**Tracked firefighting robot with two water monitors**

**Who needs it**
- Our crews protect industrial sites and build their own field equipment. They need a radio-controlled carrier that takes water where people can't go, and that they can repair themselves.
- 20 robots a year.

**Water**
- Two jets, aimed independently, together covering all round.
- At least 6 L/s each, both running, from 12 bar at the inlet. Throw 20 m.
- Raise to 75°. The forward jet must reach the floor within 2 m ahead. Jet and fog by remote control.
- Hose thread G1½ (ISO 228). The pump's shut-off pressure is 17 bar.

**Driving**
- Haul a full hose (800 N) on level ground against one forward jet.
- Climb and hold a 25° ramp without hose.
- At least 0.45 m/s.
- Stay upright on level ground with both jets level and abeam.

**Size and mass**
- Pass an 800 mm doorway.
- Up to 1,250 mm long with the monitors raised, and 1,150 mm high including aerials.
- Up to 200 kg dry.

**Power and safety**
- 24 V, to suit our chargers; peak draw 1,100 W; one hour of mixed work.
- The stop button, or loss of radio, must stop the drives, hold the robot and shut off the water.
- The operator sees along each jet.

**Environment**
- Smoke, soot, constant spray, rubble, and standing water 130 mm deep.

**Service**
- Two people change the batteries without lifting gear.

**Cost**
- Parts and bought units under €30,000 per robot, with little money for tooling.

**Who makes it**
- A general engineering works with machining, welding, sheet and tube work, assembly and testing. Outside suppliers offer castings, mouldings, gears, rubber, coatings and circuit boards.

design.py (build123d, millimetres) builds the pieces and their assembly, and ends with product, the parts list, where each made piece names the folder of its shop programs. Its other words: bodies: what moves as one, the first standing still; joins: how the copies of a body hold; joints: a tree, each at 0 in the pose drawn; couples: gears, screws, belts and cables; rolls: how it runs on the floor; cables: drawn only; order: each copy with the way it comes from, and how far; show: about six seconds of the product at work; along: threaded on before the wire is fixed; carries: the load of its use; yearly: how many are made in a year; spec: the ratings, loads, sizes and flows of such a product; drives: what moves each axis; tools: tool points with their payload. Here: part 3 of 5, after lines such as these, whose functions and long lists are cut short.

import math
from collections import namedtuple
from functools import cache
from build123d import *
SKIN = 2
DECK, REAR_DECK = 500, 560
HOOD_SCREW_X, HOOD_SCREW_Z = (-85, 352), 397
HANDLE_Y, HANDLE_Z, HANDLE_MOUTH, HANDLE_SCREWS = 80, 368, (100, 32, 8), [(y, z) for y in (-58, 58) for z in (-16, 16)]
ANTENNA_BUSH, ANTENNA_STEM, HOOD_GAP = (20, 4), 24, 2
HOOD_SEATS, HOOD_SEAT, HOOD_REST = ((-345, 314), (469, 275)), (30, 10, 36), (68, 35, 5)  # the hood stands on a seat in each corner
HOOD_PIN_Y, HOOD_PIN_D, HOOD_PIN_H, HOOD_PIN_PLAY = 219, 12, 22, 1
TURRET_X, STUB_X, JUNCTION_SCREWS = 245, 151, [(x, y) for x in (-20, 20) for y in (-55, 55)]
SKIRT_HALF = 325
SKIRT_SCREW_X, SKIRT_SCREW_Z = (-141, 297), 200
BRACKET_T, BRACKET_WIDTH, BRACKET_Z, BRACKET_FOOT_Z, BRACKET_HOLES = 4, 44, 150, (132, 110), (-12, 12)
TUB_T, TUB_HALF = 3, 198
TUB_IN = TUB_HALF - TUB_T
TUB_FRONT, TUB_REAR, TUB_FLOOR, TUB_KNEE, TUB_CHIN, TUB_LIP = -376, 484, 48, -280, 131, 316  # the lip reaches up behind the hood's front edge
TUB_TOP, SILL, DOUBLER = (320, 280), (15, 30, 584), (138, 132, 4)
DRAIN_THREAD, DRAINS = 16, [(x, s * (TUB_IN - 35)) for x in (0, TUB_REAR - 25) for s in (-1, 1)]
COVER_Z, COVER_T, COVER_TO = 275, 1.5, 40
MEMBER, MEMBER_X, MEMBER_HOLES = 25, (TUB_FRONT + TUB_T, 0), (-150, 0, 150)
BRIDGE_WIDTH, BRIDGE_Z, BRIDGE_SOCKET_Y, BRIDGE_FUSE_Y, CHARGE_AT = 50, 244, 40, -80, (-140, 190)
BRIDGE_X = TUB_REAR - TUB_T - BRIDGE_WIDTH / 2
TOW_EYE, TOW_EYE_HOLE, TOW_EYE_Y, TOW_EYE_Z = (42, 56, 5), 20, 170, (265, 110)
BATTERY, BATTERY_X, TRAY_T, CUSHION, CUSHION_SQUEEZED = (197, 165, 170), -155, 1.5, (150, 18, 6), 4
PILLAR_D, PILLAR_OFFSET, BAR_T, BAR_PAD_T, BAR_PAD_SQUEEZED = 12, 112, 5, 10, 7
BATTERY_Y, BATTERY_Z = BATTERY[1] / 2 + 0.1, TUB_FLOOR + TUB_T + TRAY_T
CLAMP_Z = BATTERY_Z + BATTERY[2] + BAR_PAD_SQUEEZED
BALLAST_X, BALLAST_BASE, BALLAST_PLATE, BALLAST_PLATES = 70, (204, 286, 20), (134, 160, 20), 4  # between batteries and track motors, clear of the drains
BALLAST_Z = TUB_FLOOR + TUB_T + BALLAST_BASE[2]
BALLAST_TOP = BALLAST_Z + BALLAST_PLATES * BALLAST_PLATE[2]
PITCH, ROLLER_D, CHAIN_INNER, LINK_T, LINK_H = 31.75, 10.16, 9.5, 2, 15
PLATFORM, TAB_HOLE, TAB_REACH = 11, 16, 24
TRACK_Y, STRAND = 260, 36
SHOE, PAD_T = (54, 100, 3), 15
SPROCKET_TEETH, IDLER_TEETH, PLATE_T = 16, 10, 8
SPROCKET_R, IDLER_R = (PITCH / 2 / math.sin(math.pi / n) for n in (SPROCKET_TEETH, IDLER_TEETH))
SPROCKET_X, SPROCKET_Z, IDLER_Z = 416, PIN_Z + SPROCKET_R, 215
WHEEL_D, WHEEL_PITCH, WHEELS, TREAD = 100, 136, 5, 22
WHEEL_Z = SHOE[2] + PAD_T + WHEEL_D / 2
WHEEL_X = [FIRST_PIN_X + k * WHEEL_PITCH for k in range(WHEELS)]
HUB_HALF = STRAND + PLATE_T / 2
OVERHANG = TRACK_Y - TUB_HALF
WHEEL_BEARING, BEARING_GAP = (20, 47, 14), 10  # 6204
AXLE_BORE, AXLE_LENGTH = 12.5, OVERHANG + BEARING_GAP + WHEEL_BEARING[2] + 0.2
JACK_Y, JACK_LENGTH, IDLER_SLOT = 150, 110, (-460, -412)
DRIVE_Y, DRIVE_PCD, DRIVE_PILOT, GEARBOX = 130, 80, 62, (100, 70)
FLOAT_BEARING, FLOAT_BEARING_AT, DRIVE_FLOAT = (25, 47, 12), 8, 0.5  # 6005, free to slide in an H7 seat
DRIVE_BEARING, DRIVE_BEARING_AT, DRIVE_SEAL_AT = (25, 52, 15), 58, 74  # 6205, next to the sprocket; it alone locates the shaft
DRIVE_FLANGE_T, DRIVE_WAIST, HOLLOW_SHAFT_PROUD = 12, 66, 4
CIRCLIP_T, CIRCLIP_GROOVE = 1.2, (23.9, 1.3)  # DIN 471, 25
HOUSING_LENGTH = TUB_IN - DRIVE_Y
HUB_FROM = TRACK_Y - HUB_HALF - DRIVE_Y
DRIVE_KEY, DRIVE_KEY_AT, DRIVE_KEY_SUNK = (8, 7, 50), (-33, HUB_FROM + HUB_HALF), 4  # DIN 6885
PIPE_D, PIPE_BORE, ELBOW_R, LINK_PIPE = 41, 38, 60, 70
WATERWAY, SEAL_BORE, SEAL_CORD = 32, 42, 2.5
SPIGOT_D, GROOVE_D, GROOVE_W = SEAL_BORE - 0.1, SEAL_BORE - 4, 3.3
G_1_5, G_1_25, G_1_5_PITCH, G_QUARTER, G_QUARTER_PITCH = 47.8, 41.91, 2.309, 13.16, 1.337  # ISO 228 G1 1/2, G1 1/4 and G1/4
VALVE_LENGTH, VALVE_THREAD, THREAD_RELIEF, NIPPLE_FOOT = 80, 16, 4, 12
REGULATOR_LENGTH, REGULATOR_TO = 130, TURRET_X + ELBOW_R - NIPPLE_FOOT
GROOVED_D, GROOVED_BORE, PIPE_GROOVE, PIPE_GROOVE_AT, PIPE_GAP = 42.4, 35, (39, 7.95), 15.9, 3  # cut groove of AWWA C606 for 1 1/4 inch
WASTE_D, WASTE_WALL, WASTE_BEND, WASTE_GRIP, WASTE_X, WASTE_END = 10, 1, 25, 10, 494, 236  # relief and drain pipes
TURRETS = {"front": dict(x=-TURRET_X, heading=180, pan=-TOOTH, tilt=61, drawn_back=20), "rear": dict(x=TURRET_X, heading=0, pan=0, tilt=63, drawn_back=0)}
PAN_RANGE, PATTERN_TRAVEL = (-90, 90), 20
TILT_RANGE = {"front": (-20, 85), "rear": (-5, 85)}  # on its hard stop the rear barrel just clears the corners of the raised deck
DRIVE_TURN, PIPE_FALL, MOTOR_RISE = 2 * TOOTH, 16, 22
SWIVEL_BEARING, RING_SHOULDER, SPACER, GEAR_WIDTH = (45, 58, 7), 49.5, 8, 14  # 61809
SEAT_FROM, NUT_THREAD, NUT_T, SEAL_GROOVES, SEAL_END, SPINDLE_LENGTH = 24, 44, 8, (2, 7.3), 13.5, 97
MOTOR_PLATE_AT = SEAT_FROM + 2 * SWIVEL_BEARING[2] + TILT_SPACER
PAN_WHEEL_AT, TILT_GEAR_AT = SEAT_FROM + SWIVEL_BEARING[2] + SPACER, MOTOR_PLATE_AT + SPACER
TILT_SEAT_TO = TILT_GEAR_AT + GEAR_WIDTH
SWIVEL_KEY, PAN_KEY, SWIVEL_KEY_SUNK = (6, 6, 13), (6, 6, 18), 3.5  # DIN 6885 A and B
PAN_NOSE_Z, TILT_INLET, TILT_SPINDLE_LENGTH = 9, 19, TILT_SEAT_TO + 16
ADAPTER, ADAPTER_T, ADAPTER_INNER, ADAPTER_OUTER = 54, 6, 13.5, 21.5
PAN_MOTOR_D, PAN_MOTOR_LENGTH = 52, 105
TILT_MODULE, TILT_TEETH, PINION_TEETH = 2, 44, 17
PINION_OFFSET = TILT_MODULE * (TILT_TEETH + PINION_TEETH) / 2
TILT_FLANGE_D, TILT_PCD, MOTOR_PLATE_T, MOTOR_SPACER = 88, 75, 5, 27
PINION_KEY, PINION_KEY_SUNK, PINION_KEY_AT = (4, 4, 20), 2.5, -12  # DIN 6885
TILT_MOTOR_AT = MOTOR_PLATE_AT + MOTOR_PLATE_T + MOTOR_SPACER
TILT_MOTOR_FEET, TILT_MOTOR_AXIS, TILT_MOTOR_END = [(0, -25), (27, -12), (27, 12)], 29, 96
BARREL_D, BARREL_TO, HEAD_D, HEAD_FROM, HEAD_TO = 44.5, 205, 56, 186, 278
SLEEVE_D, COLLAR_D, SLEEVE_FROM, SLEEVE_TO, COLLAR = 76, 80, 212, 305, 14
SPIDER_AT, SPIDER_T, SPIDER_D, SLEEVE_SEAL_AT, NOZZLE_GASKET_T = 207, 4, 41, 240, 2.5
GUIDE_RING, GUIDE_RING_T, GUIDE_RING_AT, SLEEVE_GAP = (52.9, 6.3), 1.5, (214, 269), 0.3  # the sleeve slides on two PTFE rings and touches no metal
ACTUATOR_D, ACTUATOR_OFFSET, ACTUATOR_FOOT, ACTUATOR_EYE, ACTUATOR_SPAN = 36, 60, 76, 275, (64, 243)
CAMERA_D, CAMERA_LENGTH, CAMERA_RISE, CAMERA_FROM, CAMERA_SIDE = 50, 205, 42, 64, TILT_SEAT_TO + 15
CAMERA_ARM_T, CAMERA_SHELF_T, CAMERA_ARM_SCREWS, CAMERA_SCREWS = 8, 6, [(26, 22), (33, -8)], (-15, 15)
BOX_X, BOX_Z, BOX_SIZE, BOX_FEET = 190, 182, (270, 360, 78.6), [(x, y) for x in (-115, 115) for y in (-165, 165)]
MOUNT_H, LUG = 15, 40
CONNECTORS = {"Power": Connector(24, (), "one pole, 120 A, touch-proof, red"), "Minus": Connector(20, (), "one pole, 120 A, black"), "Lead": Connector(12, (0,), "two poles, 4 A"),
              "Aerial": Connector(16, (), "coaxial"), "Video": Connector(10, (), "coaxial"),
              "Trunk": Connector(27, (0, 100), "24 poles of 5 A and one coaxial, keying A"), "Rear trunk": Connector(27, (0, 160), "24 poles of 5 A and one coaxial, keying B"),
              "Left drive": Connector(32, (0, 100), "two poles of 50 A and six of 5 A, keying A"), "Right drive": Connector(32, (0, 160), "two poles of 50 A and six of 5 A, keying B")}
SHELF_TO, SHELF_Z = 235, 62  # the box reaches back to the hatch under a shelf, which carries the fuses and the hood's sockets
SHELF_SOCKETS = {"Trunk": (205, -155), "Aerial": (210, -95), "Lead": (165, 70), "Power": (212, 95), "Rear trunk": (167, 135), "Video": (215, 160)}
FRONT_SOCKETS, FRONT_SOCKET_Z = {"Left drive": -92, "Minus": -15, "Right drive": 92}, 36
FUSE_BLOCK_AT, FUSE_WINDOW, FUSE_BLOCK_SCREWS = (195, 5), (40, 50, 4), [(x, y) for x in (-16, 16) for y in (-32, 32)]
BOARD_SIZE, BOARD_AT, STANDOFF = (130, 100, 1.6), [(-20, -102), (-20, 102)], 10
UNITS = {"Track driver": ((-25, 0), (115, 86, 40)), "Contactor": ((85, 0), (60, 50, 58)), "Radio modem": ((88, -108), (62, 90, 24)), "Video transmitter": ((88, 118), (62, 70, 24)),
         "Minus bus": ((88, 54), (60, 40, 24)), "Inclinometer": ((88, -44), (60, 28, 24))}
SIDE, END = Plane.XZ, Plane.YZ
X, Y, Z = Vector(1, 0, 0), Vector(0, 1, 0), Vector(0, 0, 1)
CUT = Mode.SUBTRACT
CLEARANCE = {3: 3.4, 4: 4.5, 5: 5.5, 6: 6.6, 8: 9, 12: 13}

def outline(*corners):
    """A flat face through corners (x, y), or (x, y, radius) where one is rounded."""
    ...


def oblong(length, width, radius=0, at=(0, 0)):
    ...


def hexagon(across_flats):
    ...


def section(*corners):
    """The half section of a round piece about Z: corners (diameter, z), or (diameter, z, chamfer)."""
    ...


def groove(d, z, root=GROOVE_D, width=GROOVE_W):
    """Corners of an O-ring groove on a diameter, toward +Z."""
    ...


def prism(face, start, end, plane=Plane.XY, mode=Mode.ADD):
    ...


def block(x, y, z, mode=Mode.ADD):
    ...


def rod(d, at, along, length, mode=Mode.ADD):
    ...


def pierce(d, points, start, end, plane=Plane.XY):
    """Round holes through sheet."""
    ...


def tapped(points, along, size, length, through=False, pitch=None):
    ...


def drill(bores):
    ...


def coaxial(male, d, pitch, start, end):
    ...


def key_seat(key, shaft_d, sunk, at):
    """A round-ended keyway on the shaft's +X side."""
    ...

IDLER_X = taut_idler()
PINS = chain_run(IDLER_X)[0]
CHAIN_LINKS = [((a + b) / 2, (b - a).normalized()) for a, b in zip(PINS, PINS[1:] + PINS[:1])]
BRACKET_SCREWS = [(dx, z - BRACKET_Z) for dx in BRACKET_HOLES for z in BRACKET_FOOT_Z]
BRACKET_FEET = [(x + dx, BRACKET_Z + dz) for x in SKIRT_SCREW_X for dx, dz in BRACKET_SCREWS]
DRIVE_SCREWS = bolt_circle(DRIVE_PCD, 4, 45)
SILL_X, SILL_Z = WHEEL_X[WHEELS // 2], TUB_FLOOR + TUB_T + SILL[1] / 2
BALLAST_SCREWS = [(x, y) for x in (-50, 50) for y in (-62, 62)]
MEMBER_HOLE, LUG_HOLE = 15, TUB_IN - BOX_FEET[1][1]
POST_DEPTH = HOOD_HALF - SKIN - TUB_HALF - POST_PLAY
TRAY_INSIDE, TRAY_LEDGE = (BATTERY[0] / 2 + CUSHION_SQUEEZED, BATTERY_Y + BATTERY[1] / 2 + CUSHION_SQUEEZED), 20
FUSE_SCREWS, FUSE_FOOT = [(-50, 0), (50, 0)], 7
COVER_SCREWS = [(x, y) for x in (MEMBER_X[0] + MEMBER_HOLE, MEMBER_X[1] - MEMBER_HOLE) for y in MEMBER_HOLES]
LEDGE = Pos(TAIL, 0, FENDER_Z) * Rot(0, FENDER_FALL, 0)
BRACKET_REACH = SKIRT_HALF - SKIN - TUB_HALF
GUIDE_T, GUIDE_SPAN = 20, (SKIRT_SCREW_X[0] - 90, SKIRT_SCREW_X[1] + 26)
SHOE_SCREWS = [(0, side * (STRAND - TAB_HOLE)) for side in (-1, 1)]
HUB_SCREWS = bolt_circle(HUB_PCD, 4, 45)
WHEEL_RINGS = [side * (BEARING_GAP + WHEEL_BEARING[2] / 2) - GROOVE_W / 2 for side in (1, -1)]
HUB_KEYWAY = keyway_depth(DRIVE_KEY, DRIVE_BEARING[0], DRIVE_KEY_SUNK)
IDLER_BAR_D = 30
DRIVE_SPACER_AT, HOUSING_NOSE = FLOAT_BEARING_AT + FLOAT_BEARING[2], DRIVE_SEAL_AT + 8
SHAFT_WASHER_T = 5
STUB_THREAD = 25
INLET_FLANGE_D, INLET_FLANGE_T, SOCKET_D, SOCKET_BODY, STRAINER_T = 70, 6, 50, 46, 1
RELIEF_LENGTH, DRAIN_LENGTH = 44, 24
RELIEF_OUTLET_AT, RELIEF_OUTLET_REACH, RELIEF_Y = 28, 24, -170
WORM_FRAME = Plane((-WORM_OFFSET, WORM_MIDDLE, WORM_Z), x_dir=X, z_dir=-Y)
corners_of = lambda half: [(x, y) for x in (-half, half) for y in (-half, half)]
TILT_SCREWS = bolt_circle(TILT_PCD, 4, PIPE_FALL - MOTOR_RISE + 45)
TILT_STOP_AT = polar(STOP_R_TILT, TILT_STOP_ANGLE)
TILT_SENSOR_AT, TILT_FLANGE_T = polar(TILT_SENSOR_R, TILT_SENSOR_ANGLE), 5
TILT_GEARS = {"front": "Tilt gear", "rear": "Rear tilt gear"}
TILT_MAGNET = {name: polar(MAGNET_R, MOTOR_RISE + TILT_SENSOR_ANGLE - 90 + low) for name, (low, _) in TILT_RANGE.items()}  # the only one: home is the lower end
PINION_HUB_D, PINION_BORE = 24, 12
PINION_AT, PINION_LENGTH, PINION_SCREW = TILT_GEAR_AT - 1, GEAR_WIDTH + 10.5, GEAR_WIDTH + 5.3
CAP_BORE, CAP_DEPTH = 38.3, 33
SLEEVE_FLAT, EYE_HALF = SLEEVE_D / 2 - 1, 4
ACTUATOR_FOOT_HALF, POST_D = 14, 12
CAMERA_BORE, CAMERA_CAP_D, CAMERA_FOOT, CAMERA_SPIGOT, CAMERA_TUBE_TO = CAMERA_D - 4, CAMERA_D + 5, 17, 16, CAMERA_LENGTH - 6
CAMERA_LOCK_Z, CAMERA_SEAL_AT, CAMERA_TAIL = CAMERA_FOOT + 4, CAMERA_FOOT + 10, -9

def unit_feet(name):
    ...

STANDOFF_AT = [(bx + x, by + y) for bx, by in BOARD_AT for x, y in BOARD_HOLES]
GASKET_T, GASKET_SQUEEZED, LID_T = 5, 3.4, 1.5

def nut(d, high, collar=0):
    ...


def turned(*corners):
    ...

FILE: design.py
def make_strainer():
    with BuildPart() as strainer:
        revolve(section((31, STRAINER_T), (41.6, STRAINER_T), (41.6, 0), (32.6, 0), (9, -62), (0, -62), (0, -61), (7.8, -61), (31, 0)), Axis.Z)
        for count, top, inside in ((24, -3, 10.5), (16, -23, 7), (8, -43, 3.5)):
            add([Rot(0, 0, 360 * k / count) * Pos(inside, -1, top - 17) * Solid.make_box(7, 2, 17) for k in range(count)], mode=CUT)
    return strainer.part


def make_tee():
    with BuildPart() as tee:
        for d, mode in ((PIPE_D, Mode.ADD), (PIPE_BORE, CUT)):
            rod(d, (-ELBOW_R, 0, 0), X, 2 * ELBOW_R, mode)
            rod(d - 0.02, (0, 0, 0), Z, ELBOW_R, mode)
    return tee.part


# ---------------------------------------------------------------- bought units

def link_frame(link, y=0):
    """On a link's middle: X along the run, Z out of the loop."""
    middle, way = link
    return Plane((middle.X, y, middle.Y), x_dir=(way.X, 0, way.Y), z_dir=(way.Y, 0, -way.X))


TAB_NUT = 5


def chain_tabs(side):
    return [b for link in CHAIN_LINKS[::2] for b in tapped([link_frame(link, side * TAB_HOLE).from_local_coords((0, 0, PLATFORM))], -link_frame(link).z_dir, 5, TAB_NUT, True)]


@cache
def make_left_chain():
    """One strand, with its tabs toward +Y."""
    half, plate = CHAIN_INNER / 2, oblong(PITCH + LINK_H, LINK_H, LINK_H / 2)
    with BuildPart() as inner:
        for start in (-half - LINK_T, half):
            prism(plate, start, start + LINK_T, SIDE)
        for x in (-PITCH / 2, PITCH / 2):
            rod(ROLLER_D, (x, -half, 0), Y, CHAIN_INNER)
    face = half + LINK_T
    with BuildPart() as outer:
        for start in (-face - LINK_T, face):
            prism(plate, start, start + LINK_T, SIDE)
        for x in (-PITCH / 2, PITCH / 2):
            for side in (-1, 1):
                rod(6, (x, side * face, 0), Y * side, LINK_T + 1.5)
        block((-12, 12), (-face - LINK_T, -face), (0, PLATFORM))
        block((-12, 12), (-TAB_REACH, -face), (PLATFORM - LINK_T, PLATFORM))
        rod(9, (0, -TAB_HOLE, PLATFORM), -Z, TAB_NUT)
        pierce(5, [(0, -TAB_HOLE)], 0, PLATFORM)
    with BuildPart() as chain:
        add([link_frame(link).location * (inner.part if k % 2 else outer.part) for k, link in enumerate(CHAIN_LINKS)])
    return chain.part


def make_right_chain():
    return mirror(make_left_chain(), Plane.XZ)


GEARMOTOR_HOLES = tapped(DRIVE_SCREWS, -Z, 8, 20)
TRACK_MOTOR_END = -GEARBOX[0] / 2 - 225
OUTPUT_COLLAR = (48, -40, -30)


def make_track_gearmotor():
    (side, depth), (collar, collar_from, collar_to) = GEARBOX, OUTPUT_COLLAR
    axis = (0, 0, -depth / 2 - 3)
    with BuildPart() as unit:
        prism(oblong(side, side, 10), -depth, 0)
        rod(FLOAT_BEARING[1] - 0.06, (0, 0, 0), Z, FLOAT_BEARING_AT - DRIVE_FLOAT)
        for d, start, end in ((66, -side / 2 + 1, -side / 2 - 14), (74, -side / 2 - 14, TRACK_MOTOR_END + 60), (70, TRACK_MOTOR_END + 60, TRACK_MOTOR_END + 18), (56, TRACK_MOTOR_END + 18, TRACK_MOTOR_END)):
            rod(d, X * start + axis, -X, start - end)
        pierce(40.1, [(0, 0)], -depth, FLOAT_BEARING_AT)
        pierce(collar + 0.1, [(0, 0)], collar_from - 0.05, collar_to + 0.05)
        drill(GEARMOTOR_HOLES)
    return unit.part


def make_gearmotor_output():
    foot, bore = -GEARBOX[1] - 2, DRIVE_BEARING[0] + 0.02
    collar, collar_from, collar_to = OUTPUT_COLLAR
    with BuildPart() as output:
        revolve(section((bore, foot), (40, foot), *groove(40, collar_from, collar, collar_to - collar_from), (40, 1), (32, 1), (32, HOLLOW_SHAFT_PROUD), (bore, HOLLOW_SHAFT_PROUD, 0.5)), Axis.Z)
        block((0, HUB_KEYWAY), (-DRIVE_KEY[0] / 2, DRIVE_KEY[0] / 2), (foot, HOLLOW_SHAFT_PROUD), CUT)
    return output.part


PAN_GLAND = (-PAN_MOTOR_D / 2 - 10, 0, PAN_MOTOR_LENGTH - 25)


def make_pan_gearmotor():
    with BuildPart() as unit:
        prism(oblong(ADAPTER, ADAPTER, 6), 0, 4)
        revolve(section((0, -2), (24, -2), (24, 0), (PAN_MOTOR_D, 0), (PAN_MOTOR_D, 42), (PAN_MOTOR_D - 3, 42), (PAN_MOTOR_D - 3, 46), (PAN_MOTOR_D, 46), (PAN_MOTOR_D, PAN_MOTOR_LENGTH, 2), (0, PAN_MOTOR_LENGTH)), Axis.Z)
        rod(12, PAN_GLAND, X, 14)
        pierce(CLEARANCE[4], corners_of(ADAPTER_OUTER), 0, 4)
        pierce(8.05, [(0, 0)], -2, 15)
    return unit.part


def make_pan_motor_shaft():
    out = ADAPTER_T + 21
    with BuildPart() as shaft:
        revolve(section((0, -out), (7.98, -out, 0.5), (7.98, 15), (0, 15)), Axis.Z)
        block((-8, -3), (-8, 8), (-out, -1), CUT)
    return shaft.part


def make_tilt_motor_shaft():
    d, end = PINION_BORE - 0.02, TILT_GEAR_AT - TILT_MOTOR_AT
    with BuildPart() as shaft:
        revolve(section((0, end), (d, end, 0.5), (d, 15), (0, 15)), Axis.Z)
        key_seat(PINION_KEY, PINION_BORE, PINION_KEY_SUNK, PINION_KEY_AT)
    return shaft.part


TILT_MOTOR_LUG, TILT_GLAND = 8, (14, 0, TILT_MOTOR_AXIS + 29)


def make_tilt_gearmotor():
    with BuildPart() as unit:
        prism(outline((-19, -36, 12), (34, -17, 5), (34, 20, 5), (-19, 22, 16)), 0, TILT_MOTOR_AXIS + 19)
        rod(40, (33, 0, TILT_MOTOR_AXIS), X, TILT_MOTOR_END - 33 - CAP_DEPTH)
        rod(CAP_BORE - 0.3, (33, 0, TILT_MOTOR_AXIS), X, TILT_MOTOR_END - 33)
        rod(12, TILT_GLAND, -Z, 12)
        pierce(PINION_BORE + 0.05, [(0, 0)], 0, 15)
        pierce(CLEARANCE[5], TILT_MOTOR_FEET, 0, TILT_MOTOR_LUG)
        pierce(10, TILT_MOTOR_FEET, TILT_MOTOR_LUG, TILT_MOTOR_AXIS + 19)
    return unit.part


def make_actuator():
    (start, end), r = ACTUATOR_SPAN, ACTUATOR_D / 2
    with BuildPart() as unit:
        revolve(section((0, start), (ACTUATOR_D, start, 1.5), (ACTUATOR_D, end - 18), (ACTUATOR_D - 6, end - 14), (ACTUATOR_D - 6, end, 1), (12.05, end), (12.05, end - 30), (18.05, end - 30), (18.05, end - 60), (0, end - 60)), Axis.Z)
        for side in (-1, 1):
            block(sorted((side * ACTUATOR_FOOT_HALF, side * r)), (-r, r), (start, ACTUATOR_FOOT + 10), CUT)
        rod(6.2, (-r, 0, ACTUATOR_FOOT), X, ACTUATOR_D, CUT)
    return unit.part


def make_actuator_rod():
    with BuildPart() as ram:
        rod(12, (0, 0, ACTUATOR_SPAN[1] - 60 + PATTERN_TRAVEL), Z, ACTUATOR_EYE - ACTUATOR_SPAN[1] + 55 - PATTERN_TRAVEL)
        rod(18, (0, 0, ACTUATOR_SPAN[1] - 60 + PATTERN_TRAVEL), Z, 30 - PATTERN_TRAVEL)
        prism(oblong(16, 18, 5, (0, ACTUATOR_EYE)), -EYE_HALF, EYE_HALF, END)
        rod(5.2, (-EYE_HALF, 0, ACTUATOR_EYE), X, 2 * EYE_HALF, CUT)
    return ram.part


BALL_D, VALVE_ACTUATOR, VALVE_STEM = 46, (48, 128), 56

VALVE_THREADS = [coaxial(False, G_1_25, G_1_5_PITCH, side * VALVE_LENGTH / 2, side * (VALVE_LENGTH / 2 - VALVE_THREAD - 2)) for side in (-1, 1)]


def make_valve_body():
    half, port = VALVE_LENGTH / 2, VALVE_THREADS[1]["to"][2]
    with BuildPart() as valve:
        prism(hexagon(50), -half, half)
        rod(60, (0, 0, -port), Z, 2 * port)
        rod(30, (0, 0, 0), Y, VALVE_ACTUATOR[0])
        prism(oblong(64, 60, 8), -VALVE_ACTUATOR[1], -VALVE_ACTUATOR[0], SIDE)
        Sphere(BALL_D / 2 + 0.02, mode=CUT)
        rod(12.05, (0, 0, 0), Y, VALVE_STEM, CUT)
        revolve(section((0, -half), (G_1_25, -half), (G_1_25, -port), (WATERWAY - 2, -port), (WATERWAY - 2, port), (G_1_25, port), (G_1_25, half), (0, half)), Axis.Z, mode=CUT)
    return valve.part


def make_valve_ball():
    with BuildPart() as ball:
        Sphere(BALL_D / 2)
        rod(12, (0, 0, 0), Y, VALVE_STEM)
        rod(WATERWAY - 2, (-BALL_D, 0, 0), X, 2 * BALL_D, CUT)
    return ball.part


REGULATOR_THREADS = [coaxial(False, G_1_5, G_1_5_PITCH, side * REGULATOR_LENGTH / 2, side * (REGULATOR_LENGTH / 2 - VALVE_THREAD - 2)) for side in (-1, 1)]


def make_regulator():
    """Holds the water behind it to 9 bar whatever the pump gives, without power: that bounds the jets' reaction."""
    half, port = REGULATOR_LENGTH / 2, REGULATOR_THREADS[1]["to"][2]
    with BuildPart() as valve:
        prism(hexagon(56), -half, half)
        rod(66, (0, 0, -port), Z, 2 * port)
        for d, start, end in ((60, 0, 40), (76, 40, 52), (44, 52, 105), (20, 105, 120)):
            rod(d, Y * start, Y, end - start)
        revolve(section((0, -half), (G_1_5, -half), (G_1_5, -port), (GROOVED_BORE, -port), (GROOVED_BORE, port), (G_1_5, port), (G_1_5, half), (0, half)), Axis.Z, mode=CUT)
    return valve.part


TERMINAL_AT = [(x, 0) for x in (-78, 78)]


def make_battery():
    with BuildPart() as battery:
        prism(oblong(*BATTERY[:2], 4), 0, BATTERY[2])
        chamfer(battery.edges().group_by(Axis.Z)[0], 1.5)
        for x, y in TERMINAL_AT:
            rod(16, (x, y, BATTERY[2]), Z, 12)
    return battery.part


def make_fuse_holder():
    with BuildPart() as holder:
        prism(oblong(116, 34, 4), 0, FUSE_FOOT)
        prism(oblong(84, 34, 4), FUSE_FOOT, 26)
        pierce(CLEARANCE[5], FUSE_SCREWS, 0, FUSE_FOOT)
    return holder.part


def unit_holes(name):
    return tapped([(x, y, 0) for x, y in unit_feet(name)], Z, 4, 8)


def boxed_unit(name):
    length, width, high = UNITS[name][1]
    with BuildPart() as unit:
        prism(oblong(length, width, 3), 0, high - 10)
        prism(oblong(14, width - 12, 1, (11 - length / 2, 0)), high - 10, high)
        if name == "Track driver":
            for k in range(8):
                prism(oblong(length - 26, 3, at=(11, (k - 3.5) * 11)), high - 10, high)
        if name == "Contactor":
            rod(34, (8, 0, high - 10), Z, 10)
        drill(unit_holes(name))
    return unit.part


JUNCTION, JUNCTION_SOCKETS = (56, 130, 38), (-45, 0, 45)
JUNCTION_HOLES = [*tapped([(x, y, 0) for x, y in JUNCTION_SCREWS], -Z, 4, 8), *tapped([(0, 0, 0)], -Z, STUB_THREAD, 14, True, 1.5)]


def make_junction_box():
    with BuildPart() as box:
        prism(oblong(*JUNCTION[:2], 5), -JUNCTION[2], 0)
        for y in JUNCTION_SOCKETS:
            rod(18 if y else CONNECTORS["Trunk"].thread + 3, (0, y, -JUNCTION[2]), -Z, 14)
        drill(JUNCTION_HOLES)
    return box.part


def panel_body(d, length, wall=SKIN):
    """Behind the wall; its M22 neck reaches through."""
    return turned((0, -length - wall), (d, -length - wall, 2), (d, -wall), (22, -wall), (22, 7), (0, 7))


def panel_cap():
    return turned((22, 0), (32, 0), (32, 10, 1.5), (0, 10), (0, 8), (22, 8))


SOCKET_TAIL, SOCKET_NECK, PLUG_H = 12, 12, 36


def connector_core(kind, play, start, end, mode):
    """The insert that enters the socket, with the keys that code it."""
    d, keys, _ = CONNECTORS[kind]
    core = d - 6 + play
    rod(core, (0, 0, start), Z, end - start, mode)
    for angle in keys:
        prism(Rot(0, 0, angle) * oblong(2, 2 + play, at=(core / 2, 0)), start, end, mode=mode)


def panel_socket(kind):
    """Behind its wall, on a gasket; its neck reaches through."""
    d = CONNECTORS[kind].thread
    with BuildPart() as socket:
        revolve(section((0, -SOCKET_TAIL), (d, -SOCKET_TAIL, 1), (d, -3), (d + 6, -3), (d + 6, 0), (d, 0), (d, SOCKET_NECK), (0, SOCKET_NECK)), Axis.Z)
        connector_core(kind, 0.2, SOCKET_NECK - 7, SOCKET_NECK, CUT)
    return socket.part


def panel_plug(kind):
    d = CONNECTORS[kind].thread
    with BuildPart() as plug:
        revolve(section((d, 0), (d + 6, 0), (d + 6, 22), (d - 4, 28), (d - 4, PLUG_H), (0, PLUG_H), (0, SOCKET_NECK - 1), (d, SOCKET_NECK - 1)), Axis.Z)
        connector_core(kind, 0, 4, SOCKET_NECK - 1, Mode.ADD)
    return plug.part


FUSE_BLOCK_HOLES = tapped(FUSE_BLOCK_SCREWS, -Z, 4, 8)


def make_fuse_block():
    """Under the shelf, on a gasket; its fuses stand through it under a sealed lid."""
    length, width, radius = FUSE_WINDOW
    with BuildPart() as unit:
        prism(oblong(length + 10, width + 26, radius), -20, 0)
        prism(oblong(length - 0.5, width - 0.5, radius), 0, 24)
        drill(FUSE_BLOCK_HOLES)
    return unit.part


def make_hull_drain():
    with BuildPart() as drain:
        revolve(section((0, -4), (20, -4), (28, -1.5), (28, 0), (DRAIN_THREAD, 0), (DRAIN_THREAD, 12), (11, 12), (11, 0), (0, 0)), Axis.Z)
        rod(4, (-DRAIN_THREAD, 0, TUB_T + 2), X, 2 * DRAIN_THREAD, CUT)
    return drain.part


def make_drain_nut():
    with BuildPart() as slotted:
        add(nut(DRAIN_THREAD, 8))
        block((-DRAIN_THREAD, DRAIN_THREAD), (-2, 2), (0, 3), CUT)
    return slotted.part


HANDLE_HOLES = tapped([(x, y, -SKIN) for x, y in HANDLE_SCREWS], -Z, 4, 8)


def make_tray_handle():
    """Lies on a gasket behind the wall; its rim comes flush through the cut-out, and the pocket reaches up behind it for the fingers."""
    width, high, radius = HANDLE_MOUTH
    with BuildPart() as handle:
        prism(oblong(width + 30, high + 18, radius), -SKIN - 13, -SKIN)
        prism(oblong(width, high + 12, radius, (0, 6)), -30, -SKIN - 13)
        prism(oblong(width - 0.4, high - 0.4, radius), -SKIN, 0)
        prism(oblong(width - 6, high - 6, radius - 3), -27, 0, mode=CUT)
        prism(oblong(width - 6, high + 6, radius - 3, (0, 6)), -27, -SKIN - 8, mode=CUT)
        drill(HANDLE_HOLES)
    return handle.part


def make_isolator_knob():
    return turned((22, 0), (70, 0), (70, 9, 1), (30, 10), (28, 20), (29, 22), (29, 58, 1.5), (0, 58), (0, 8), (22, 8))


def make_antenna_knuckle():
    with BuildPart() as knuckle:
        revolve(section((0, -ANTENNA_STEM), (16, -ANTENNA_STEM), (16, 0), (28, 0), (28, 16), (34, 18), (34, 58), (26, 66), (12, 66), (12, 54), (0, 54)), Axis.Z)
        rod(30, (-23, 0, 38), X, 46)
    return knuckle.part


WHIP_LENGTH = 372
LID_PILLAR = BOX_SIZE[2] + GASKET_SQUEEZED - SKIN
LID_PILLAR_HOLES = [*tapped([(0, 0, 0)], Z, 5, 12), *tapped([(0, 0, LID_PILLAR)], -Z, 5, 12)]


def make_lid_pillar():
    with BuildPart() as pillar:
        prism(hexagon(8), 0, LID_PILLAR)
        drill(LID_PILLAR_HOLES)
    return pillar.part


def barrel_sensor():
    return turned((0, 0), (8, 0), (8, 26), (10, 26), (10, 40, 1), (0, 40))


def port_fitting(d, length, piped=False):
    with BuildPart() as fitting:
        revolve(section((0, -8), (G_QUARTER, -8), (G_QUARTER, 0), (d - 2, 0), (d - 2, length, 1.5), (0, length)), Axis.Z)
        prism(hexagon(d), 0, 8)
        if piped:
            pierce(WASTE_D, [(0, 0)], length - WASTE_GRIP, length)
    return fitting.part


def make_relief_valve():
    """Stands behind the regulator, and lets off the water that is shut in between it and the valves as that warms. Its outlet is clocked while the sealant is wet."""
    with BuildPart() as valve:
        add(port_fitting(20, RELIEF_LENGTH))
        rod(16, Z * RELIEF_OUTLET_AT, -Y, RELIEF_OUTLET_REACH)
        rod(WASTE_D, (0, -RELIEF_OUTLET_REACH, RELIEF_OUTLET_AT), Y, WASTE_GRIP, CUT)
    return valve.part


# ---------------------------------------------------------------- where each copy goes, and in what order

PLACES, BODIES, JOINS, JOINTS, COUPLES, DRIVES, TOOLS = {}, {"hull": []}, [], [], [], [], []
SIDES = {"left": -1, "right": 1}


def frame(at, z, x=None):
    return Plane(Vector(at), x_dir=x, z_dir=z).location


def point(place, *local):
    return Plane(place).from_local_coords(Vector(*local))


def way(place, local=Z):
    return point(place, local) - place.position


def listed(v):
    return [round(c, 4) for c in v]


def put(piece, place, body="hull"):
    PLACES.setdefault(piece, []).append(place)
    copy = f"{piece}-{len(PLACES[piece])}"
    BODIES.setdefault(body, []).append(copy)
    return copy


def join(how, one, *others):
    JOINS.extend([one, other, how] for other in others)


def step(copies, *moves):
    """Puts copies in place; the moves lead from there outward."""
    copies = [copies] if isinstance(copies, str) else list(copies)
    if len(moves) == 1:
        return {"put": copies, "from": listed(moves[0].normalized()), "travel": round(moves[0].length, 1)}
    return {"put": copies, "path": [listed(m) for m in moves]} if moves else {"put": copies}


def group(name, steps, *moves):
    return [{"group": name, "steps": steps}, step("@" + name, *moves)]


def drive_in(piece, place, points, local_way, travel, body="hull"):
    """Screws or nuts at points of a frame, all facing one way."""
    return step([put(piece, place * frame(p, local_way), body) for p in points], way(place, local_way) * travel)


def bearing(name, place, inner_body, outer_body):
    return [put(f"Bearing {name} inner", place, inner_body), put(f"Bearing {name} outer", place, outer_body)]


def hinge(name, on, place, limits=None, axis=None):
    JOINTS.append({"name": name, "type": "hinge", "on": on, "moves": name, "at": listed(place.position), "axis": listed(axis or way(place)), **({"range": list(limits)} if limits else {})})


def seal(place, z, body="hull", bore=GROOVE_D):
    return {"put": [put(f"O-ring {bore}", place * Pos(0, 0, z + GROOVE_W / 2), body)], "in_place": "opened"}


def clinched(sheet, size, place, points, local_way, body="hull"):
    """Self-clinching nuts pressed into a sheet; their bodies stand toward local_way."""
    nuts = [put(f"Clinch nut M{size}", place * frame(p, local_way), body) for p in points]
    join("press", sheet, *nuts)
    return step(nuts, way(place, local_way) * 10)


def side_steps(s):
    """One side of the tub, with what is welded and pressed to it on the bench."""
    side, out = put("Tub side", Pos(0, s * (TUB_HALF - TUB_T / 2) - TUB_T / 2, 0)), Y * s
    doubler = put("Drive doubler", frame((SPROCKET_X, s * (TUB_HALF + DOUBLER[2] / 2) + DOUBLER[2] / 2, SPROCKET_Z), -Y, X))
    join("weld", side, doubler)
    steps = [step(side), step(doubler, out * 30), clinched(side, 6, Location(), [(x, s * TUB_IN, z) for x, z in BRACKET_FEET], -out)]
    for x in HOOD_SCREW_X:
        place = Pos(x, s * TUB_HALF, HOOD_SCREW_Z) * Rot(0, 0, 90 - 90 * s)
        post = put("Hood post", place)
        join("weld", side, post)
        steps += group(post, [step(post), clinched(post, 6, place, [(0, POST_DEPTH - TUB_T, 0)], -Y)], out * 40)
    for x, z in HOOD_SEATS:
        seat, pin = put("Hood seat", frame((x, s * TUB_HALF, z - HOOD_SEAT[1] / 2), out, X * -s)), put("Hood pin", Pos(x, s * HOOD_PIN_Y, z))
        join("weld", seat, side, pin)
        steps += [step(seat, out * 40), step(pin, Z * 130)]
    for x, y in BOX_FEET[s > 0::2]:
        place = frame((BOX_X + x, s * TUB_IN, BOX_Z - MOUNT_H - TUB_T), X * -s, -out)
        lug = put("Box lug", place)
        join("weld", side, lug)
        steps += group(lug, [step(lug), clinched(lug, 5, place, [(LUG_HOLE, 0, 0)], -Y)], -out * 40)
    return side, group(side, steps, out * 90)


def tub_steps():
    floor, level = put("Tub floor", Location()), Pos(0, 0, COVER_Z - TUB_T)
    sides, fitted = zip(*[side_steps(s) for s in SIDES.values()])
    sills = [put("Sill", frame((SILL_X, s * (TUB_IN - SILL[0] / 2), SILL_Z), X, Y)) for s in SIDES.values()]
    tray = put("Battery tray", Pos(BATTERY_X, 0, TUB_FLOOR + TUB_T))
    pillars = [put("Battery pillar", Pos(BATTERY_X + s * PILLAR_OFFSET, 0, TUB_FLOOR + TUB_T)) for s in (-1, 1)]
    front, middle = (put("Cross member", frame((x, 0, COVER_Z), Y * s, X * s)) for x, s in zip(MEMBER_X, (1, -1)))
    bridge = put("Cable bridge", Pos(BRIDGE_X, 0, BRIDGE_Z))
    ballast = put("Ballast base", Pos(BALLAST_X, 0, TUB_FLOOR + TUB_T))
    join("weld", floor, *sides, *sills, ballast, tray, *pillars, bridge)  # MIG fillets; the tub's seams are watertight
    steps = [step(floor), step(sills, Z * 300), step(ballast, Z * 300), *fitted[0], *fitted[1], step(pillars, Z * 380), step(tray, Z * 380), step(bridge, Z * 220)]
    for side, sill in zip(sides, sills):
        join("weld", side, sill, front, middle, bridge)
    for member, points in ((front, COVER_SCREWS[:3]), (middle, COVER_SCREWS[3:])):
        steps += group(member, [step(member), clinched(member, 5, level, points, -Z)], Z * 180)
    for x, z, out in zip((TUB_FRONT, TUB_REAR), TOW_EYE_Z, (-X, X)):
        eyes = [put("Tow eye", frame((x, s * TOW_EYE_Y, z), Y, out)) for s in SIDES.values()]
        join("weld", floor, *eyes)
        steps.append(step(eyes, out * 120))
    return steps


def tub_fittings():
    """Drains, battery socket, charging fuse and charging socket, after the tub is coated."""
    bridge, wall = Pos(BRIDGE_X, 0, BRIDGE_Z - TUB_T), frame((TUB_REAR - TUB_T, *CHARGE_AT), X, Y)
    nuts = [put("Drain nut", Pos(x, y, TUB_FLOOR + TUB_T)) for x, y in DRAINS]
    socket, fuse, outside = bridge * Pos(0, BRIDGE_SOCKET_Y, 0), bridge * Pos(0, BRIDGE_FUSE_Y, 0), Pos(0, 0, TUB_T)
    return [drive_in("Hull drain", Pos(0, 0, TUB_FLOOR), DRAINS, Z, -30), step(nuts, Z * 40, -X * 60, Z * 280),
            *[step(copy, -Z * 50, -X * 60, Z * 280) for copy in (put("Power socket", socket), put("Charging fuse", fuse * outside))], step(put("Power plug", socket * outside), Z * 200), step(put("Fuse cap", fuse * outside), Z * 200),
            step(put("Charging socket", wall * outside), -X * 80, Z * 280), step(put("Socket cap", wall * outside), X * 80)]


def chain_wheel(hub, plate, place, body):
    """A hub with a toothed plate screwed to each end."""
    out, far = way(place), 2 * HUB_HALF
    return [step(hub), step(put(plate, place, body), -out * 30), step(put(plate, place * Pos(0, 0, far - PLATE_T), body), out * 30),
            drive_in("Screw M6x20", place, HUB_SCREWS, -Z, 30, body), drive_in("Screw M6x20", place, [p + Z * far for p in HUB_SCREWS], Z, 30, body)]


def tooth_gap(x, z, radius):
    """Toward a chain pin that lies on this wheel."""
    pin = min(PINS, key=lambda p: abs((p - Vector(x, z)).length - radius))
    return Vector(pin.X - x, 0, pin.Y - z).normalized()


def drive_steps(side, s):
    body, out = f"{side} track", Y * s
    fixed = frame((SPROCKET_X, s * DRIVE_Y, SPROCKET_Z), out, X)
    turning = frame(fixed.position, out, tooth_gap(SPROCKET_X, SPROCKET_Z, SPROCKET_R))
    key = lambda at: step(put("Key 8x7", turning * Pos(DRIVE_BEARING[0] / 2 - DRIVE_KEY_SUNK, 0, at), body), way(turning, X) * 12)
    housing, lip_seal = put("Drive housing", fixed), put("Shaft seal", fixed * Pos(0, 0, DRIVE_SEAL_AT))
    inboard, outboard = bearing("6005", fixed * Pos(0, 0, FLOAT_BEARING_AT), body, "hull"), bearing("6205", fixed * Pos(0, 0, DRIVE_BEARING_AT), body, "hull")
    shaft, motor = put("Drive shaft", turning, body), [put("Track gearmotor", fixed), put("Gearmotor output", turning, body)]
    join("press", housing, lip_seal, outboard[1])
    join("press", shaft, inboard[0], outboard[0])
    hinge(body, "hull", fixed, axis=-Y)
    DRIVES.append({"joint": body, "by": motor, "rated": 61, "peak": 97, "speed": 380, "brake": True})
    bench = [step(housing), step(outboard, out * 40), step(lip_seal, out * 30), step(shaft, out * 160), step(put("Drive spacer", fixed * Pos(0, 0, DRIVE_SPACER_AT), body), -out * 130), step(inboard, -out * 100),
             step(put("Circlip 25", turning * Pos(0, 0, FLOAT_BEARING_AT - CIRCLIP_T), body), -out * 90), key(DRIVE_KEY_AT[0]), step(motor, -out * 100)]
    hub, end = turning * Pos(0, 0, HUB_FROM), HUB_FROM + 2 * HUB_HALF
    return [*group(f"{side} drive", bench, -out * 106, -X * 40, Z * 400), drive_in("Screw M8x90", fixed, [p + Z * (HOUSING_LENGTH + TUB_T + DOUBLER[2]) for p in DRIVE_SCREWS], Z, 120),
            key(DRIVE_KEY_AT[1]), *group(f"{side} sprocket", chain_wheel(put("Drive hub", hub, body), "Sprocket plate", hub, body), out * 120),
            drive_in("Shaft washer", turning, [Z * end], Z, 20, body), drive_in("Screw M10x25", turning, [Z * (end + SHAFT_WASHER_T)], Z, 35, body)]


def wheel_steps(body, wheel, bench, foot, *aside):
    """A wheel on two bearings and a stub axle, drawn against the tub's side by one bolt."""
    out, axle = way(foot), put("Stub axle", foot)
    inboard, outboard = (bearing("6204", foot * Pos(0, 0, OVERHANG + z), "hull", body) for z in (-BEARING_GAP - WHEEL_BEARING[2], BEARING_GAP))
    join("press", wheel, inboard[1], outboard[1])
    hinge(body, "hull", foot * Pos(0, 0, OVERHANG), axis=-Y)
    bench = [*bench, step(inboard, -out * 50), step(outboard, out * 60), step(axle, -out * 90), drive_in("Washer M12", foot, [(0, 0, AXLE_LENGTH)], Z, 50)]
    return [*group(body, bench, *aside, out * 120), drive_in("Screw M12x110", foot, [(0, 0, AXLE_LENGTH + 2.5)], Z, 150)]


def guide_steps(side, s):
    """The upper run's guide on the two brackets that also carry the skirt."""
    bench = [step(put("Track guide", frame((0, s * TRACK_Y + GUIDE_T / 2, BRACKET_Z), -Y, X)))]
    brackets = [Pos(x, s * TUB_HALF, BRACKET_Z) * Rot(0, 0, 90 - 90 * s) for x in SKIRT_SCREW_X]
    for place in brackets:
        arm, gusset = put("Skirt bracket", place), put("Bracket gusset", place * frame((0, BRACKET_T, -BRACKET_T), X, Y))
        join("weld", arm, gusset)
        bench += [*group(arm, [step(arm), step(gusset, -Z * 60), clinched(arm, 6, place, [(0, BRACKET_REACH - BRACKET_T, SKIRT_SCREW_Z - BRACKET_Z)], -Y)], -Z * 130),
                  drive_in("Tapping screw", place, [(x, OVERHANG, -BRACKET_T) for x in BRACKET_HOLES], -Z, 60)]
    return [*group(f"{side} guide", bench, Y * s * 150), *[drive_in("Screw M6x12", place, [(x, BRACKET_T, z) for x, z in BRACKET_SCREWS], Y, 150) for place in brackets]]


def track_steps(side, s):
    out, steps = Y * s, guide_steps(side, s)
    for k, x in enumerate(WHEEL_X, 1):
        body, foot = f"{side} wheel {k}", frame((x, s * TUB_HALF, WHEEL_Z), out, X)
        wheel = put("Guide wheel" if x == SILL_X else "Road wheel", foot * Pos(0, 0, OVERHANG), body)
        aside = [-X * 12] * (k == WHEELS)  # the last one's tread reaches between the sprocket's plates
        steps += wheel_steps(body, wheel, [step(wheel), *[seal(foot, OVERHANG + z, body, WHEEL_BEARING[1]) for z in WHEEL_RINGS]], foot, *aside)
        ROAD_WHEELS.append([body, wheel])
    body, foot = f"{side} idler", frame((IDLER_X, s * TUB_HALF, IDLER_Z), out, tooth_gap(IDLER_X, IDLER_Z, IDLER_R))
    place = foot * Pos(0, 0, OVERHANG - HUB_HALF)
    hub = put("Idler hub", place, body)
    steps += wheel_steps(body, hub, chain_wheel(hub, "Idler plate", place, body), foot)

    chains = {s: put("Right chain" if s > 0 else "Left chain", Pos(0, out.Y * TRACK_Y + s * STRAND, 0)) for s in (-1, 1)}
    steps += [{"put": [chain], "in_place": "wound"} for chain in chains.values()]
    for k, chain in enumerate((chains[-s], chains[s])):
        COUPLES.append({"follows": body, "drive": f"{side} track", "between": [f"{plate}-{2 + s + k}" for plate in ("Idler plate", "Sprocket plate")], "belt": chain})
    for k, link in enumerate(CHAIN_LINKS[::2], 1):
        place = link_frame(link, s * TRACK_Y).location * Pos(0, 0, PLATFORM)
        shoe, pad = put("Track shoe", place), put("Track pad", place)
        join("overmould", pad, shoe)  # vulcanised on bonding primer
        under_seat = (place.position - (HOOD_SEATS[0][0], s * TRACK_Y, HOOD_SEATS[0][1])).length < 65
        moves = (way(place) * 5, out * 130) if under_seat else (way(place) * 30,)
        steps += [*group(f"{side} pad {k}", [step(shoe), step(pad, way(place) * 20)], *moves), drive_in("Screw M5x8", place, [(x, y, SHOE[2]) for x, y in SHOE_SCREWS], Z, 35)]
    return steps


def ballast_steps():
    """The loose plates follow the drives, whose motors need their room on the way in."""
    base = Pos(BALLAST_X, 0, BALLAST_Z)
    plates = [step(put("Ballast plate", base * Pos(0, 0, k * BALLAST_PLATE[2])), Z * 250) for k in range(BALLAST_PLATES)]
    return [*plates, drive_in("Screw M8x90", base, [(x, y, BALLAST_TOP - BALLAST_Z) for x, y in BALLAST_SCREWS], Z, 120)]


def tensioner_steps():
    place = frame((IDLER_X, 0, IDLER_Z), Y, X)
    head = TUB_FRONT - IDLER_X - JACK_LENGTH
    at = lambda x: [(x, 0, s * JACK_Y) for s in (-1, 1)]
    bench = [step(put("Idler bar", place)), drive_in("Nut M8", place, at(-IDLER_BAR_D / 2), -X, 20), drive_in("Jack screw", place, at(head), -X, 120)]
    return group("tensioner", bench, -X * 130)


BOX = Pos(BOX_X, 0, BOX_Z)


def electrics_steps():
    box, feet = put("Electronics box", BOX), lambda z: [(x, y, z) for x, y in BOX_FEET]
    standoffs = [put("Standoff", BOX * Pos(x, y, 0)) for x, y in STANDOFF_AT]
    sides = {s: put("Box side", BOX * frame((0, s * (BOX_SIZE[1] - SKIN) / 2 + SKIN / 2, 0), -Y, X)) for s in SIDES.values()}
    join("press", box, *standoffs)
    shelf, fuses = put("Socket shelf", BOX), BOX * Pos(*FUSE_BLOCK_AT, SHELF_Z - SKIN)
    join("weld", box, shelf, *sides.values())  # TIG, watertight
    join("weld", shelf, *sides.values())
    bench = [step(box), *[step(side, Y * s * 20) for s, side in sides.items()], step(shelf, Z * 30), step(standoffs, -Z * 20),
             step(put("Fuse block", fuses), -Z * 30, -X * 110, Z * 100), drive_in("Button screw M4x8", fuses * Pos(0, 0, SKIN), FUSE_BLOCK_SCREWS, Z, 40)]
    sockets = {**{kind: BOX * Pos(x, y, SHELF_Z - SKIN) for kind, (x, y) in SHELF_SOCKETS.items()},
               **{kind: BOX * frame((SKIN - BOX_SIZE[0] / 2, y, FRONT_SOCKET_Z), -X, Z) for kind, y in FRONT_SOCKETS.items()}}
    for kind, place in sockets.items():
        moves = (-Z * 20, -X * 120, Z * 100) if kind in SHELF_SOCKETS else (X * 25, Z * 100)
        bench.append(step(put(f"{kind} socket", place), *moves))
    for name, ((x, y), _) in UNITS.items():
        bench += [step(put(name, BOX * Pos(x, y, SKIN)), Z * 100), drive_in("Button screw M4x8", BOX * Pos(x, y, 0), unit_feet(name), -Z, 20)]
    bench += [step([put("Axis board", BOX * Pos(x, y, STANDOFF)) for x, y in BOARD_AT], Z * 100), drive_in("Button screw M3x6", BOX, [(x, y, STANDOFF + BOARD_SIZE[2]) for x, y in STANDOFF_AT], Z, 100)]
    lid_z = BOX_SIZE[2] + GASKET_SQUEEZED
    lid, gasket = put("Box lid", BOX * Pos(0, 0, lid_z + LID_T) * Rot(180, 0, 0)), put("Lid gasket", BOX * Pos(0, 0, lid_z - GASKET_T))
    join("glue", lid, gasket)
    steps = [drive_in("Rubber mount", BOX, feet(0), Z, 260), *group("electronics", bench, Z * 260), drive_in("Lid pillar", BOX, feet(SKIN), Z, 260),
             *group("lid", [step(lid), step(gasket, -Z * 30)], Z * 200), drive_in("Sealing washer M5", BOX, feet(lid_z + LID_T), Z, 200),
             drive_in("Button screw M5x10", BOX, feet(lid_z + LID_T + 1), Z, 200)]

    bar = Pos(BATTERY_X, 0, CLAMP_Z)
    clamp, pad = put("Battery bar", bar), put("Battery pad", bar)
    join("glue", clamp, pad)
    bench = [step(clamp), step(pad, -Z * 20), step(put("Fuse holder", bar * Pos(0, 0, BAR_T)), Z * 30), drive_in("Screw M5x12", bar, [(x, y, BAR_T + FUSE_FOOT) for x, y in FUSE_SCREWS], Z, 40)]
    walls = [*[(X * s * TRAY_INSIDE[0] + Y * y, X * -s, Y) for s in (-1, 1) for y in (-BATTERY_Y, BATTERY_Y)], *[(Y * s * TRAY_INSIDE[1], Y * -s, X) for s in (-1, 1)]]
    cushions = [put("Battery cushion", frame(at + (BATTERY_X, 0, BATTERY_Z + CUSHION[1] / 2 + 4), inward, along)) for at, inward, along in walls]
    join("glue", "Battery tray-1", *cushions)
    steps += [step(cushions, Z * 380), *[step(put("Battery", Pos(BATTERY_X, s * BATTERY_Y, BATTERY_Z)), Z * 380) for s in (-1, 1)], *group("battery clamp", bench, Z * 220),
              drive_in("Screw M6x16", bar, [(s * PILLAR_OFFSET, 0, BAR_T) for s in (-1, 1)], Z, 220)]

    level = Pos(0, 0, COVER_Z)
    for kind, place in sockets.items():
        moves = (Z * 200,) if kind in SHELF_SOCKETS else (-X * 15, Z * 220)
        steps.append(step(put(f"{kind} plug", place * Pos(0, 0, SKIN)), *moves))
    return [*steps, step(put("Battery cover", level), Z * 170), drive_in("Button screw M5x8", level, [(x, y, COVER_T) for x, y in COVER_SCREWS], Z, 170)]


def skirt_steps(side, s):
    return [step(put(f"{side.capitalize()} skirt", LEDGE), Y * s * 160), drive_in("Button screw M6x10", Location(), [(x, s * SKIRT_HALF, SKIRT_SCREW_Z) for x in SKIRT_SCREW_X], Y * s, 30)]


def welded_run(body, *runs):
    """Pipe pieces (name, place), each TIG butt-welded to the end of the one before."""
    copies = [put(name, place, body) for name, place in runs]
    for a, b in zip(copies, copies[1:]):
        join("weld", a, b)
    return copies, [step(copies[0]), *[step(copy, way(place) * 40) for copy, (_, place) in zip(copies[1:], runs[1:])]]


def elbow_end(place, toward=None):
    return frame(point(place, ELBOW_R, 0, ELBOW_R), way(place, X), toward)


def turret_frames(t):
    deck = Pos(t["x"], 0, DECK) * Rot(0, 0, t["heading"])
    pan, slope = deck * Rot(0, 0, t["pan"]), Vector(math.cos(math.radians(PIPE_FALL)), 0, -math.sin(math.radians(PIPE_FALL)))
    rise = pan * frame((0, 0, PAN_NOSE_Z + SPINDLE_LENGTH), Z, -Y)
    link = elbow_end(rise, way(pan, slope))
    loop = link * Pos(0, 0, LINK_PIPE)
    back = elbow_end(loop, way(pan, Y))
    swivel = elbow_end(back, way(pan, -X)) * Pos(0, 0, TILT_INLET)
    tilt, base = swivel * Rot(0, 0, 90 - t["tilt"]), deck * Rot(0, 0, DRIVE_TURN)
    neck = tilt * frame((0, 0, TILT_SPINDLE_LENGTH), Z, Y)
    return dict(base=base, worm=base * WORM_FRAME.location, pan=pan, rise=rise, link=link, loop=loop, back=back, motor=swivel * Rot(0, 0, MOTOR_RISE), tilt=tilt, neck=neck,
                barrel=tilt * frame((0, 0, TILT_SPINDLE_LENGTH + ELBOW_R), Y, Z), camera=tilt * frame((CAMERA_RISE, CAMERA_FROM, CAMERA_SIDE), Y, X))


FRAMES = {name: turret_frames(t) for name, t in TURRETS.items()}


def swivel_parts(nose, body, outer_body):
    """Steps that thread the swivel's parts on its spindle, from the nose."""
    on = lambda copies, z: step(copies, -way(nose) * (z + 25))
    return dict(on=on, race=lambda z: on(bearing("61809", nose * Pos(0, 0, z), body, outer_body), z), ring=lambda z, piece="Swivel spacer": on(put(piece, nose * Pos(0, 0, z), body), z),
                key=lambda z, piece: step(put(piece, nose * Pos(SWIVEL_BEARING[0] / 2 - SWIVEL_KEY_SUNK, 0, z), body), way(nose, X) * 15),
                close=lambda: [on(put("Swivel nut", nose * Pos(0, 0, SEAT_FROM - NUT_T), body), SEAT_FROM), *[seal(nose, z, body) for z in SEAL_GROOVES[::-1]]])


def nozzle_steps(name, t):
    barrel, body, slide = FRAMES[name]["barrel"], f"{name} tilt", f"{name} pattern"
    out, aside, ram = way(barrel), way(barrel, X), barrel * Pos(ACTUATOR_OFFSET, 0, 0)
    back = Pos(0, 0, -t["drawn_back"])
    bench = [step(put("Nozzle head", barrel, body)), step(put("Spider", barrel * Pos(0, 0, SPIDER_AT), body), -out * 40), step(put("Baffle", barrel, body), out * 100),
             drive_in("Lock nut M6", barrel, [(0, 0, SPIDER_AT)], -Z, 40, body), step(put("Nozzle gasket", barrel * Pos(0, 0, SPIDER_AT - NOZZLE_GASKET_T), body), -out * 40),
             seal(barrel, SLEEVE_SEAL_AT, body, HEAD_D - 4), *[{"put": [put("Guide ring", barrel * Pos(0, 0, z), body)], "in_place": "wound"} for z in GUIDE_RING_AT]]
    shaper, actuator = put("Pattern sleeve", barrel * back, slide), [put("Pattern actuator", ram, body), put("Actuator rod", ram * back, slide)]
    JOINTS.append({"name": slide, "type": "slide", "on": body, "moves": slide, "at": listed(point(barrel, 0, 0, HEAD_TO)), "axis": listed(out), "range": [t["drawn_back"] - PATTERN_TRAVEL, t["drawn_back"]]})
    DRIVES.append({"joint": slide, "by": actuator, "rated": 300, "peak": 450, "speed": 8, "brake": True})
    TOOLS.append({"on": shaper, "at": listed(point(barrel * back, 0, 0, SLEEVE_TO)), "payload_kg": 0.3})  # the water in barrel and nozzle
    return [*group(f"{name} nozzle", bench, out * 40), step(shaper, out * 100), step(put("Eye spacer", barrel * back * frame((SLEEVE_FLAT, 0, ACTUATOR_EYE), X), slide), aside * 30), step(actuator, aside * 40),
            drive_in("Screw M6x40", ram, [(ACTUATOR_FOOT_HALF, 0, ACTUATOR_FOOT)], X, 60, body), drive_in("Screw M5x35", ram * back, [(EYE_HALF, 0, ACTUATOR_EYE)], X, 60, slide)]

def camera_steps(name):
    f, body = FRAMES[name], f"{name} tilt"
    camera, out = f["camera"], way(f["camera"])
    end = camera * Pos(0, 0, CAMERA_TUBE_TO)
    tube, bezel, window = put("Camera tube", camera * Pos(0, 0, CAMERA_FOOT), body), put("Camera bezel", end, body), put("Camera window", end * Pos(0, 0, 0.5), body)
    join("glue", bezel, window, tube)  # silicone sealant
    arm, shelf = put("Camera arm", f["tilt"] * Pos(0, 0, TILT_SEAT_TO), body), put("Camera shelf", camera, body)
    join("weld", arm, shelf)
    bench = [step(put("Camera base", camera, body)), seal(camera, CAMERA_SEAL_AT, body, CAMERA_BORE - 4), step(put("Camera", camera * Pos(0, 0, CAMERA_FOOT + CAMERA_SPIGOT), body), out * 60),
             *group(f"{name} camera hood", [step(bezel), step(window, -out * 25), step(tube, -out * 25)], out * 200),
             *[drive_in("Button screw M3x8", camera, [(0, s * CAMERA_D / 2, CAMERA_LOCK_Z)], Y * s, 20, body) for s in (-1, 1)],
             *group(f"{name} camera bracket", [step(shelf), step(arm, -out * 30)], -out * 30), drive_in("Screw M4x16", camera, [(x, 0, -CAMERA_SHELF_T) for x in CAMERA_SCREWS], -Z, 110, body)]
    return [*group(f"{name} camera", bench, out * 200), drive_in("Button screw M5x16", f["tilt"], [(x, y, TILT_SEAT_TO + CAMERA_ARM_T) for x, y in CAMERA_ARM_SCREWS], Z, 150, body)]


def tilt_steps(name, t):
    f, body, carrier, pinion_body = FRAMES[name], f"{name} tilt", f"{name} pan", f"{name} pinion"
    nose, motor, out = f["tilt"], f["motor"], way(f["tilt"])
    part, gear_place, between = swivel_parts(nose, body, carrier), nose * Pos(0, 0, TILT_GEAR_AT), SEAT_FROM + SWIVEL_BEARING[2]
    (_, _, barrel), bench = welded_run(body, ("Tilt spindle", nose), ("Elbow", f["neck"]), ("Barrel", f["barrel"]))
    post, gear = put("Actuator post", f["barrel"] * frame((BARREL_D / 2, 0, ACTUATOR_FOOT), X), body), put(TILT_GEARS[name], gear_place, body)
    join("weld", barrel, post)
    magnet, plate = put("Magnet", gear_place * Pos(TILT_MAGNET[name]), body), put("Motor plate", motor * Pos(0, 0, MOTOR_PLATE_AT), carrier)
    pin = put("Dowel 8x12", motor * Pos(TILT_STOP_AT + Z * MOTOR_PLATE_AT), carrier)
    join("glue", gear, magnet)
    join("press", plate, pin)
    bench += [step(post, out * 30), part["key"](TILT_GEAR_AT + GEAR_WIDTH / 2, "Key 6x6"), *group(f"{name} gear", [step(gear), step(magnet, -out * 15)], -out * 110), part["ring"](MOTOR_PLATE_AT),
              *group(f"{name} motor plate", [step(plate), step(pin, out * 15)], -out * 110), part["race"](MOTOR_PLATE_AT - SWIVEL_BEARING[2]),
              part["ring"](between, "Tilt spacer"), part["on"](put("Race spacer", nose * Pos(0, 0, between), carrier), MOTOR_PLATE_AT), part["race"](SEAT_FROM), *part["close"]()]
    steps = [*group(f"{name} barrel", bench, out * 110), drive_in("Screw M5x10", motor, [p + Z * (MOTOR_PLATE_AT - TILT_FLANGE_T) for p in TILT_SCREWS], -Z, 25, carrier),
             drive_in("Limit sensor", motor, [TILT_SENSOR_AT + Z * (TILT_GEAR_AT - 1.5)], -Z, 40, carrier), *camera_steps(name)]

    face = motor * Pos(PINION_OFFSET, 0, TILT_MOTOR_AT)
    spun = face * Rot(0, 0, 180 + 180 / PINION_TEETH + (MOTOR_RISE - 90 + t["tilt"]) * TILT_TEETH / PINION_TEETH)
    seat = spun * Pos(0, 0, PINION_AT - TILT_MOTOR_AT)
    unit, pinion = [put("Tilt gearmotor", face, carrier), put("Tilt motor shaft", spun, pinion_body)], put("Tilt pinion", seat, pinion_body)
    cap = put("Encoder cap", face * frame((TILT_MOTOR_END - CAP_DEPTH, 0, TILT_MOTOR_AXIS), X), carrier)
    join("glue", cap, unit[0])  # silicone sealant
    hinge(body, carrier, nose * Pos(0, 0, MOTOR_PLATE_AT), [end - t["tilt"] for end in TILT_RANGE[name]], -out)
    hinge(pinion_body, carrier, face, axis=-out)
    COUPLES.append({"follows": pinion_body, "drive": body, "ratio": -TILT_TEETH / PINION_TEETH, "between": [pinion, gear]})
    DRIVES.append({"joint": body, "by": unit, "rated": 23, "peak": 30, "speed": 12, "brake": True})
    key = put("Key 4x4", spun * Pos(PINION_BORE / 2 - PINION_KEY_SUNK, 0, PINION_KEY_AT), pinion_body)
    bench = [step(unit), step(cap, way(face, X) * 50), step(key, way(spun, X) * 10), step(pinion, -out * 40), drive_in("Set screw M5x6", seat, [(-PINION_HUB_D / 2, 0, PINION_SCREW)], -X, 15, pinion_body)]
    return [*steps, drive_in("Motor spacer", face, [(x, y, -MOTOR_SPACER) for x, y in TILT_MOTOR_FEET], Z, 160, carrier), *group(f"{name} tilt motor", bench, out * 180),
            drive_in("Screw M5x40", face, [(x, y, TILT_MOTOR_LUG) for x, y in TILT_MOTOR_FEET], Z, 160, carrier), *nozzle_steps(name, t)]
